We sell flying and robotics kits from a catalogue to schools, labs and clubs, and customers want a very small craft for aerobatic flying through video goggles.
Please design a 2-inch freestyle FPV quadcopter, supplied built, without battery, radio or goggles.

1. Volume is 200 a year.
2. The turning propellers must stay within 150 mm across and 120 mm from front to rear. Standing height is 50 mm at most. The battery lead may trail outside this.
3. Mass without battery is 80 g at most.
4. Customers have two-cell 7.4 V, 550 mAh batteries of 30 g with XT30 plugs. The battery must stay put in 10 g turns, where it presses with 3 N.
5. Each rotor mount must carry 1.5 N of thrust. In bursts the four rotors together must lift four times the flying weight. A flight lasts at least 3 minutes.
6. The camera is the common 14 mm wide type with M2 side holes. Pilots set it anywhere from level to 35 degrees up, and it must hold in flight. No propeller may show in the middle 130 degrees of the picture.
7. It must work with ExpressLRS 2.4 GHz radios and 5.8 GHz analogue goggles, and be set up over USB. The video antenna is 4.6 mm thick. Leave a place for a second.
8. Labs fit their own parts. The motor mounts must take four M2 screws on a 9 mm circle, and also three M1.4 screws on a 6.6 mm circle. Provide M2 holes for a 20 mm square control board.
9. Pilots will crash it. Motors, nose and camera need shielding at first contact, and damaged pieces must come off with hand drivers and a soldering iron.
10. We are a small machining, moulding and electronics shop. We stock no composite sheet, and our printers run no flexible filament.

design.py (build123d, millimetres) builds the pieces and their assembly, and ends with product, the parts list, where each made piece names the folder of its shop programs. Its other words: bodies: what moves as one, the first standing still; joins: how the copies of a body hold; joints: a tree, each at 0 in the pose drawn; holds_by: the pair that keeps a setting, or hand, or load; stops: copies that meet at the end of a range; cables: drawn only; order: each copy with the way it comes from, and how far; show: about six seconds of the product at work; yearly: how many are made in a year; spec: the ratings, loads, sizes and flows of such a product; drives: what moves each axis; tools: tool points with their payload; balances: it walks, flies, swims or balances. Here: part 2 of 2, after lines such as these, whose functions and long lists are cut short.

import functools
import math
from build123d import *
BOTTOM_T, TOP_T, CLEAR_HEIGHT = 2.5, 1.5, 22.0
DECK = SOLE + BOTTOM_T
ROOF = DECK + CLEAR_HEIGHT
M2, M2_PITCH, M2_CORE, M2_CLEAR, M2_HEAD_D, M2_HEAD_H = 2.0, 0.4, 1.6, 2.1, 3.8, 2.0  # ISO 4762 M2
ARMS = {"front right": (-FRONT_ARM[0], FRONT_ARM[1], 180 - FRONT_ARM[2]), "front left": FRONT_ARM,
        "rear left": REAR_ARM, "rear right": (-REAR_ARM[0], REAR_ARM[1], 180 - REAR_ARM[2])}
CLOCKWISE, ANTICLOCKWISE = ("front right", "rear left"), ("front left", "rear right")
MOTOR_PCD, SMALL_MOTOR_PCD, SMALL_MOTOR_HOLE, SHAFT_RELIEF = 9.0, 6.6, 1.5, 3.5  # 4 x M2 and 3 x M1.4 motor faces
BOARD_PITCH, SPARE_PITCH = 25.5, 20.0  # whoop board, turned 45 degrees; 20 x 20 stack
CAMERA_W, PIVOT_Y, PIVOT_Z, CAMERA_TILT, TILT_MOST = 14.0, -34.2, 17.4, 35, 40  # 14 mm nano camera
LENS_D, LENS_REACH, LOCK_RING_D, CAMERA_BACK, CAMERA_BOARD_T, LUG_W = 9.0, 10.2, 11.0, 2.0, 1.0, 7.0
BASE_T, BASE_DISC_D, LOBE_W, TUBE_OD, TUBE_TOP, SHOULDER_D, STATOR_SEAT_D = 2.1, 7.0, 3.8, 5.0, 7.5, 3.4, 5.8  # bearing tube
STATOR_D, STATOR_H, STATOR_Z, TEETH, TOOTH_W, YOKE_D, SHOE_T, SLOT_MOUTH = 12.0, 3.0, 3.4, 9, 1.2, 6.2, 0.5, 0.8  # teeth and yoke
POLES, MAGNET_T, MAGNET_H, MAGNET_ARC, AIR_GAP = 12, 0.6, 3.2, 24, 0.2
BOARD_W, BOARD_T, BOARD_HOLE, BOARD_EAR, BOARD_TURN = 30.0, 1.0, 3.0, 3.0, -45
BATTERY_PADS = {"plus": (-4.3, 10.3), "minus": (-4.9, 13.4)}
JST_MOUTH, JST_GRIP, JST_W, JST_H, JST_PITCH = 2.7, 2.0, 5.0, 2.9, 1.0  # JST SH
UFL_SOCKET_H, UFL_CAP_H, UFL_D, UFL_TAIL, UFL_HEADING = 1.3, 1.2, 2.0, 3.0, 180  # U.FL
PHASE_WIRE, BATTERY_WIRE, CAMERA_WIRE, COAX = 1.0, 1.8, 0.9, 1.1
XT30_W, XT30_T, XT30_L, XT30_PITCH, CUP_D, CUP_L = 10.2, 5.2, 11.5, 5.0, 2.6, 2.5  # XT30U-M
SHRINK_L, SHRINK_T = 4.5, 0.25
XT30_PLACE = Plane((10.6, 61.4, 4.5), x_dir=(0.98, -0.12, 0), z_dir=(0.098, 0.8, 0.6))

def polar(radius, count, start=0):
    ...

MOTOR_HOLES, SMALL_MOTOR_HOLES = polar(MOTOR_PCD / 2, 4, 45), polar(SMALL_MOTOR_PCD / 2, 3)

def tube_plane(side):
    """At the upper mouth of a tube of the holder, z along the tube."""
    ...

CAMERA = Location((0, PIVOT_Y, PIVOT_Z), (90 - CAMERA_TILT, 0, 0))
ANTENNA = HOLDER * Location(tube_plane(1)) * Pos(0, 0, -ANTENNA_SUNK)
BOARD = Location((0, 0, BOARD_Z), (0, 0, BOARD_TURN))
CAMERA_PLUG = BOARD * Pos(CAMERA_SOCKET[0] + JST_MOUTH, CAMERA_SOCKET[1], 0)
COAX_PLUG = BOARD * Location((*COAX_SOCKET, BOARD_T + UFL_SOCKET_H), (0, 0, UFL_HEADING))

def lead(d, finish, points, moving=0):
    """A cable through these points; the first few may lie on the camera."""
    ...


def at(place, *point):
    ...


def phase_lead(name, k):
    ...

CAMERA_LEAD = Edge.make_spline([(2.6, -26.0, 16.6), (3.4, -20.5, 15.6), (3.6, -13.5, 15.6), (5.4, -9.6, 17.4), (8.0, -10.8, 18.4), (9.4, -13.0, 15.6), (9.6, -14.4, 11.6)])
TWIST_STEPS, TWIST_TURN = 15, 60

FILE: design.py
def camera_lead(k, finish):
    """One of three wires that are twisted together between the camera and its plug."""
    back = -CAMERA_BACK - CAMERA_BOARD_T
    twist = [at(CAMERA_LEAD.location_at(n / TWIST_STEPS), *polar(0.62 * CAMERA_WIRE, 3, n * TWIST_TURN)[k], 0) for n in range(TWIST_STEPS + 1)]
    return lead(CAMERA_WIRE, finish, [*[at(CAMERA, 2 + k * JST_PITCH, 5, back - far) for far in (0, 1.2)], *twist[1:],
                                      *[at(CAMERA_PLUG, JST_GRIP + out, k * JST_PITCH, z) for out, z in ((1.3, -0.4), (0, -JST_H / 2))]], 2)


def battery_lead(pole, side, finish, way):
    return lead(BATTERY_WIRE, finish, [*[at(BOARD, *BATTERY_PADS[pole], BOARD_T + z) for z in (0, 1)], *way, *[at(Location(XT30_PLACE), side * XT30_PITCH / 2, 0, far) for far in (-SHRINK_L - 1, -CUP_L)]])


# ---------------------------------------------------------------- product
def copies(piece, numbers):
    return [f"{piece}-{n}" for n in numbers]


def of_motor(piece, n, count=1):
    """The copies of a piece that belong to motor n = 1 to 4."""
    return copies(piece, range(count * (n - 1) + 1, count * n + 1))


def put(names, way=None, travel=20):
    return {"put": [names] if isinstance(names, str) else names, **({"from": list(way), "travel": travel} if way else {})}


def tapped(start, end):
    return {"male": False, "d": M2, "pitch": M2_PITCH, "from": list(start), "to": list(end)}


def patched_button(length):
    """A bought button head screw; a nylon patch on its thread locks it against the motors' shaking."""
    return {"bought": f"button head socket screw M2x{length} with locking patch", "material": "steel", "finish": "blackened steel",
            "threads": [{"male": True, "d": M2, "pitch": M2_PITCH, "from": [0, 0, 0], "to": [0, 0, -length]}]}


ABOVE, BELOW, FOUR = (0, 0, 1), (0, 0, -1), (1, 2, 3, 4)
MOTORS = dict(zip(FOUR, ARMS))
PROPS = {n: f"Propeller CW-{CLOCKWISE.index(name) + 1}" if name in CLOCKWISE else f"Propeller CCW-{ANTICLOCKWISE.index(name) + 1}" for n, name in MOTORS.items()}
CAMERA_PARTS = ["Camera holder-1", "Camera board-1", "Camera lens-1", "Camera glass-1"]
ORANGE, GRAPHITE, RED, PURPLE = "#f7940a plastic", "#35363b anodised", "#f23c38 plastic", "#b040b4 anodised"
MOTOR, PROPELLER = "brushless outrunner motor 1203, 9N12P, 11500 rpm/V, 7.4 V 6 A, 12 A peak", "three-blade propeller 2 x 1.9 inch, T-mount 1.5 mm"
FPV_CAMERA, XT30 = "nano FPV camera 14 mm, 1200 TVL, 165 degrees, 5 V 0.6 W", "XT30U-M battery plug 15 A, 30 A peak"


def stator_parts(n):
    return [f"Motor base-{n}", f"Stator core-{n}", *of_motor("Stator coil", n, TEETH), *of_motor("Bearing outer ring", n, 2)]


def rotor_parts(n):
    return [f"Bell-{n}", f"Flux ring-{n}", f"Motor shaft-{n}", f"Shaft clip-{n}", *of_motor("Magnet", n, POLES), *of_motor("Bearing inner ring", n, 2), *of_motor("Shaft washer", n, 2)]


def spin(turns):
    return {f"{name} rotor": 360 * turns * (-1 if name in CLOCKWISE else 1) for name in ARMS}


product = {
    "name": "2-inch freestyle FPV quadcopter",
    "yearly": 200,
    "pieces": {
        "Bottom plate": {"folder": "bottom_plate", "material": "aluminium 7075-T6", "finish": GRAPHITE},
        "Top plate": {"folder": "top_plate", "material": "aluminium 7075-T6", "finish": GRAPHITE},
        "Cage left": {"folder": "cage_left", "material": "aluminium 7075-T6", "finish": "aluminium"},
        "Cage right": {"folder": "cage_right", "material": "aluminium 7075-T6", "finish": "aluminium"},
        "Insert left": {"folder": "insert_left", "material": "TPU", "finish": ORANGE},
        "Insert right": {"folder": "insert_right", "material": "TPU", "finish": ORANGE},
        "Nose skid": {"folder": "nose_skid", "material": "TPU", "finish": ORANGE},
        "Antenna holder": {"folder": "antenna_holder", "material": "TPU", "finish": ORANGE},
        "Motor guard": {"folder": "motor_guard", "material": "TPU", "finish": ORANGE},
        "Standoff": {"folder": "standoff", "material": "aluminium 6061-T6", "finish": "#1c1c1f anodised"},
        "Flight board": {"folder": "flight_board", "material": "FR4", "finish": "black plastic"},
        "Motor base": {"bought": MOTOR, "material": "aluminium 6061-T6", "finish": "#b4c040 anodised", "grams": 0.5, "threads": [tapped((*p, 0), (*p, BASE_T)) for p in MOTOR_HOLES]},
        "Stator core": {"bought": MOTOR, "material": "electrical steel M270-35A", "finish": "#7d8a2c paint", "grams": 1.0},
        "Stator coil": {"bought": MOTOR, "material": "copper", "finish": "copper", "grams": 0.08},
        "Bell": {"bought": MOTOR, "material": "aluminium 7075-T6", "finish": PURPLE, "grams": 0.75},
        "Flux ring": {"bought": MOTOR, "material": "free-cutting steel 11SMnPb30", "finish": "blackened steel", "grams": 0.5},
        "Magnet": {"bought": MOTOR, "material": "neodymium", "finish": "nickel", "grams": 0.05},
        "Motor shaft": {"bought": MOTOR, "material": "stainless steel 420", "finish": "stainless steel", "grams": 0.2},
        "Bearing outer ring": {"bought": MOTOR, "material": "bearing steel 100Cr6", "finish": "steel", "grams": 0.09},
        "Bearing inner ring": {"bought": MOTOR, "material": "bearing steel 100Cr6", "finish": "steel", "grams": 0.03},
        "Shaft washer": {"bought": MOTOR, "material": "brass C260", "finish": "brass", "grams": 0.004},
        "Shaft clip": {"bought": MOTOR, "material": "spring steel", "finish": "blackened steel", "grams": 0.01},
        "Propeller CW": {"bought": f"{PROPELLER}, clockwise", "material": "PC", "finish": RED, "grams": 0.7},
        "Propeller CCW": {"bought": f"{PROPELLER}, anticlockwise", "material": "PC", "finish": RED, "grams": 0.7},
        "Motor screw": patched_button(5),
        "Short motor screw": patched_button(4.5),
        "Top screw": {"bought": "ISO4762 M2x5 with locking patch", "finish": "stainless steel"},
        "Bottom screw": {"bought": "ISO4762 M2x6 with locking patch", "finish": "stainless steel"},
        "Board screw": patched_button(12),
        "Board nut": {"bought": "ISO4032 M2", "finish": "stainless steel"},
        "Grommet": {"bought": "M2 damping grommet for a 3 mm hole", "material": "silicone", "finish": "black rubber"},
        "Wire wrap": {"bought": "heat-shrink sleeve 3 mm, 8 long", "material": "rubber", "finish": "black rubber"},
        "Camera screw": patched_button(5),
        "Camera holder": {"bought": FPV_CAMERA, "material": "aluminium 6061-T6", "finish": "aluminium", "grams": 0.6, "threads": [tapped((s * CAMERA_W / 2, 0, 0), (s * 4, 0, 0)) for s in (1, -1)]},
        "Camera board": {"bought": FPV_CAMERA, "material": "FR4", "finish": "#15181a plastic", "grams": 0.5},
        "Camera lens": {"bought": FPV_CAMERA, "material": "ABS", "finish": "black plastic", "grams": 0.88},
        "Camera glass": {"bought": FPV_CAMERA, "material": "glass", "finish": "#0c0e16 plastic", "grams": 0.02},
        "Video antenna": {"bought": "sleeved dipole antenna 5.8 GHz with U.FL lead", "material": "brass C260", "finish": "#2c2b32 plastic", "grams": 0.9},
        "Camera plug": {"bought": "JST SHR-03V-S-B plug 1 A", "material": "PBT-GF30", "finish": "white plastic", "grams": 0.03},
        "Antenna plug": {"bought": "U.FL plug for 1.13 mm cable", "material": "phosphor bronze", "finish": "brass", "grams": 0.04},
        "XT30 housing": {"bought": XT30, "material": "PA6", "finish": "#fbc63e plastic", "grams": 0.4},
        "XT30 pin": {"bought": XT30, "material": "brass C360", "finish": "brass", "grams": 0.3},
        "Red lead sleeve": {"bought": "red heat-shrink sleeve 3 mm, 4.5 long", "material": "rubber", "finish": "#e8332e rubber"},
        "Black lead sleeve": {"bought": "black heat-shrink sleeve 3 mm, 4.5 long", "material": "rubber", "finish": "black rubber"},
        "Battery strap": {"bought": "hook-and-loop battery strap 10 x 110, rubber-lined", "material": "rubber", "finish": "black rubber", "grams": 1.5},
        "Lead tie": {"bought": "cable tie 2.5 x 100", "material": "PA6", "finish": "black plastic", "grams": 0.13},
    },
    "bodies": {"frame": ["Bottom plate-1"], **{f"{name} bell": [*rotor_parts(n), PROPS[n]] for n, name in MOTORS.items()}, "camera": [*CAMERA_PARTS, "Camera screw-1", "Camera screw-2"]},
    # The upper board nuts press only on rubber, so a drop of thread locker holds each
    "joins": [*[[PROPS[n], f"Motor shaft-{n}", "press"] for n in FOUR], *[[f"Board nut-{n + 4}", f"Board screw-{n}", "glue"] for n in FOUR],
              ["Battery strap-1", "Top plate-1", "press"], ["Lead tie-1", "Bottom plate-1", "press"],
              ["Antenna holder-1", "Standoff-1", "press"], ["Video antenna-1", "Antenna holder-1", "press"], ["Insert left-1", "Cage left-1", "press"], ["Insert right-1", "Cage right-1", "press"]],
    "joints": [*[{"name": f"{name} rotor", "type": "hinge", "on": "frame", "moves": f"{name} bell", "at": [x, y, DECK + TUBE_TOP / 2], "axis": [0, 0, 1]} for name, (x, y, _) in ARMS.items()],
               {"name": "camera tilt", "type": "hinge", "on": "frame", "moves": "camera", "at": [0, PIVOT_Y, PIVOT_Z], "axis": [-1, 0, 0],
                "range": [-CAMERA_TILT, TILT_MOST - CAMERA_TILT], "holds_by": ["Insert left-1", "Camera holder-1"]}],
    "stops": [{"joint": "camera tilt", "at": end, "between": ["Camera board-1", "Insert left-1"]} for end in (-CAMERA_TILT, TILT_MOST - CAMERA_TILT)],
    # 0.83 mN m/A: 6 A lasting, 12 A in bursts. The propeller takes 5 mN m at 33,000 rpm (0.8 N), and 9 mN m at 45,000 rpm (1.5 N)
    "drives": [{"joint": f"{name} rotor", "by": [f"Stator core-{n}", f"Flux ring-{n}"], "rated": 0.005, "peak": 0.01, "speed": 270000, "brake": False} for n, name in MOTORS.items()],
    "tools": [{"on": "Top plate-1", "at": [0, 0, ROOF + TOP_T], "payload_kg": 0.03}],  # the pilot's 2S 550 mAh battery, strapped on at the waist
    "balances": True,
    # VBAT 7.4 V (8.4 V full) from the XT30 plug by two 20 AWG leads: four three-phase bridges of 22 A switches, their gate drivers, and the 5 V converter.
    # At rated torque a motor takes 6 A at 60% duty, 3.6 A from the battery: 15 A with the electronics, which the plug bears lasting. Hovering takes about 3 A.
    # Any motor may take its 12 A to steer. The processor reads the shunt and holds the sum to the plug's 30 A, which gives all four 1.25 N, five times the weight.
    # Such craft have no fuse: the processor also warns of a flat battery.
    # As the motors and the board heat up it eases the current back, but doesn't cut it in the air.
    # 5 V 1 A from that converter: camera (red, black; video back on yellow), video amplifier, and two 3.3 V regulators of 0.5 A.
    # 3.3 V from the first: processor, gyro, receiver, on-screen display, video transmitter. From the second: the four motor controllers.
    # USB feeds the first regulator alone, through a diode; a second diode keeps it from the 5 V rail and the bridges.
    # Each motor: three 28 AWG leads to its bridge, timed from the idle phase, braked electrically. Video: coaxial lead to the dipole.
    # There is no stop button: the radio's arm switch and failsafe stop the bridges, and the plug isolates the craft.
    "cables": [*[phase_lead(name, k) for name in ARMS for k in (-1, 0, 1)],
               *[camera_lead(k, finish) for k, finish in ((1, "#d8232a rubber"), (0, "#f0cc20 rubber"), (-1, "black rubber"))],
               battery_lead("plus", 1, "#e8332e rubber", [(6.4, 11.2, 13.2), (8.2, 14.8, 12.2), (8.2, 21, 8.8), (8.2, 29.6, 5.8), (8.6, 38, 2.4), (10.6, 48, 1.1)]),
               battery_lead("minus", -1, "black rubber", [(6.2, 15.6, 12.0), (6.2, 21.5, 8.4), (6.3, 29.6, 6.6), (6.6, 39, 2.6), (6.8, 48, 1.1)]),
               lead(COAX, "black rubber", [*[at(COAX_PLUG, far, 0, UFL_CAP_H / 2) for far in (0, UFL_TAIL)], (-4.2, -7.6, 13.2), (-6.0, -3, 14.4), (-2.5, 7, 15), (3.6, 17, 15.8), (6.2, 25.5, 17.4), at(ANTENNA, 0, -4.0, -7.2), at(ANTENNA, 0, -0.8, -4.4), at(ANTENNA, 0, 0, 0)])],
    "order": [{"group": "board", "steps": [put("Flight board-1"), put(copies("Grommet", FOUR), BELOW, 10)]},
              {"group": "left cage", "steps": [put("Cage left-1"), put("Insert left-1", (-1, 0, 0), 10)]},
              {"group": "right cage", "steps": [put("Cage right-1"), put("Insert right-1", (1, 0, 0), 10)]},
              {"group": "nose", "steps": [put(CAMERA_PARTS), put("@left cage", (1, 0, 0)), put("Camera screw-1", (1, 0, 0)), put("@right cage", (-1, 0, 0)), put("Camera screw-2", (-1, 0, 0))]},
              # The antenna's plug and lead go down the tube first, and the plug is mated once the holder is on
              {"group": "tail", "steps": [put("Antenna holder-1"), put("Video antenna-1", tube_plane(1).z_dir)]},
              {"group": "top", "steps": [put("Top plate-1"), put("Battery strap-1", (0, -1, 0), 1)]},  # wound round the waist, then slid to its place
              put("Bottom plate-1"),
              put("Lead tie-1", (0, 1, 0)),  # slid over the tail before the standoff, which then keeps it on; drawn tight once the battery leads are soldered
              *[step for n in FOUR for step in (put(f"Wire wrap-{n}", ABOVE), put([*stator_parts(n), *rotor_parts(n)], ABOVE), put(of_motor("Short motor screw", n, 2), BELOW),
                                                put(f"Motor guard-{n}", BELOW), put(of_motor("Motor screw", n, 2), BELOW))],
              put(copies("Board screw", FOUR), BELOW), put(copies("Board nut", FOUR), ABOVE), put("@board", ABOVE), put(copies("Board nut", (5, 6, 7, 8)), ABOVE),
              put(["XT30 housing-1", "XT30 pin-1", "XT30 pin-2"], (0, 1, 0)), put(["Red lead sleeve-1", "Black lead sleeve-1"], -XT30_PLACE.z_dir, 4),
              put("@nose", ABOVE, 35), put("Nose skid-1", BELOW), put(copies("Bottom screw", (1, 2)), BELOW), put("Camera plug-1", at(Rot(0, 0, BOARD_TURN), 1, 0, 0), 3),
              put("Standoff-1", ABOVE), put("Bottom screw-3", BELOW), put("@tail", ABOVE), put("Antenna plug-1", ABOVE, 10),
              put("@top", ABOVE, 25), put(copies("Top screw", (1, 2, 3)), ABOVE), put(list(PROPS.values()), ABOVE)],
    "show": [{"move": {"camera tilt": -CAMERA_TILT}, "seconds": 1}, {"move": {"camera tilt": 0}, "seconds": 0.8},
             {"move": spin(1), "seconds": 1.2}, {"move": spin(9), "seconds": 3, "steady": True}],
    "spec": {"grams": 72, "volts": 7.4, "mates": [["Bottom plate-1", f"holes {SPARE_PITCH:g}"], ["Motor base-1", f"PCD {MOTOR_PCD:g}"]],
             "loads": [*[{"on": f"Bell-{n}", "newtons": 1.5, "way": list(ABOVE)} for n in FOUR], {"on": "Top plate-1", "newtons": 3, "way": list(BELOW)}]},  # full thrust; the battery at 10 g
}
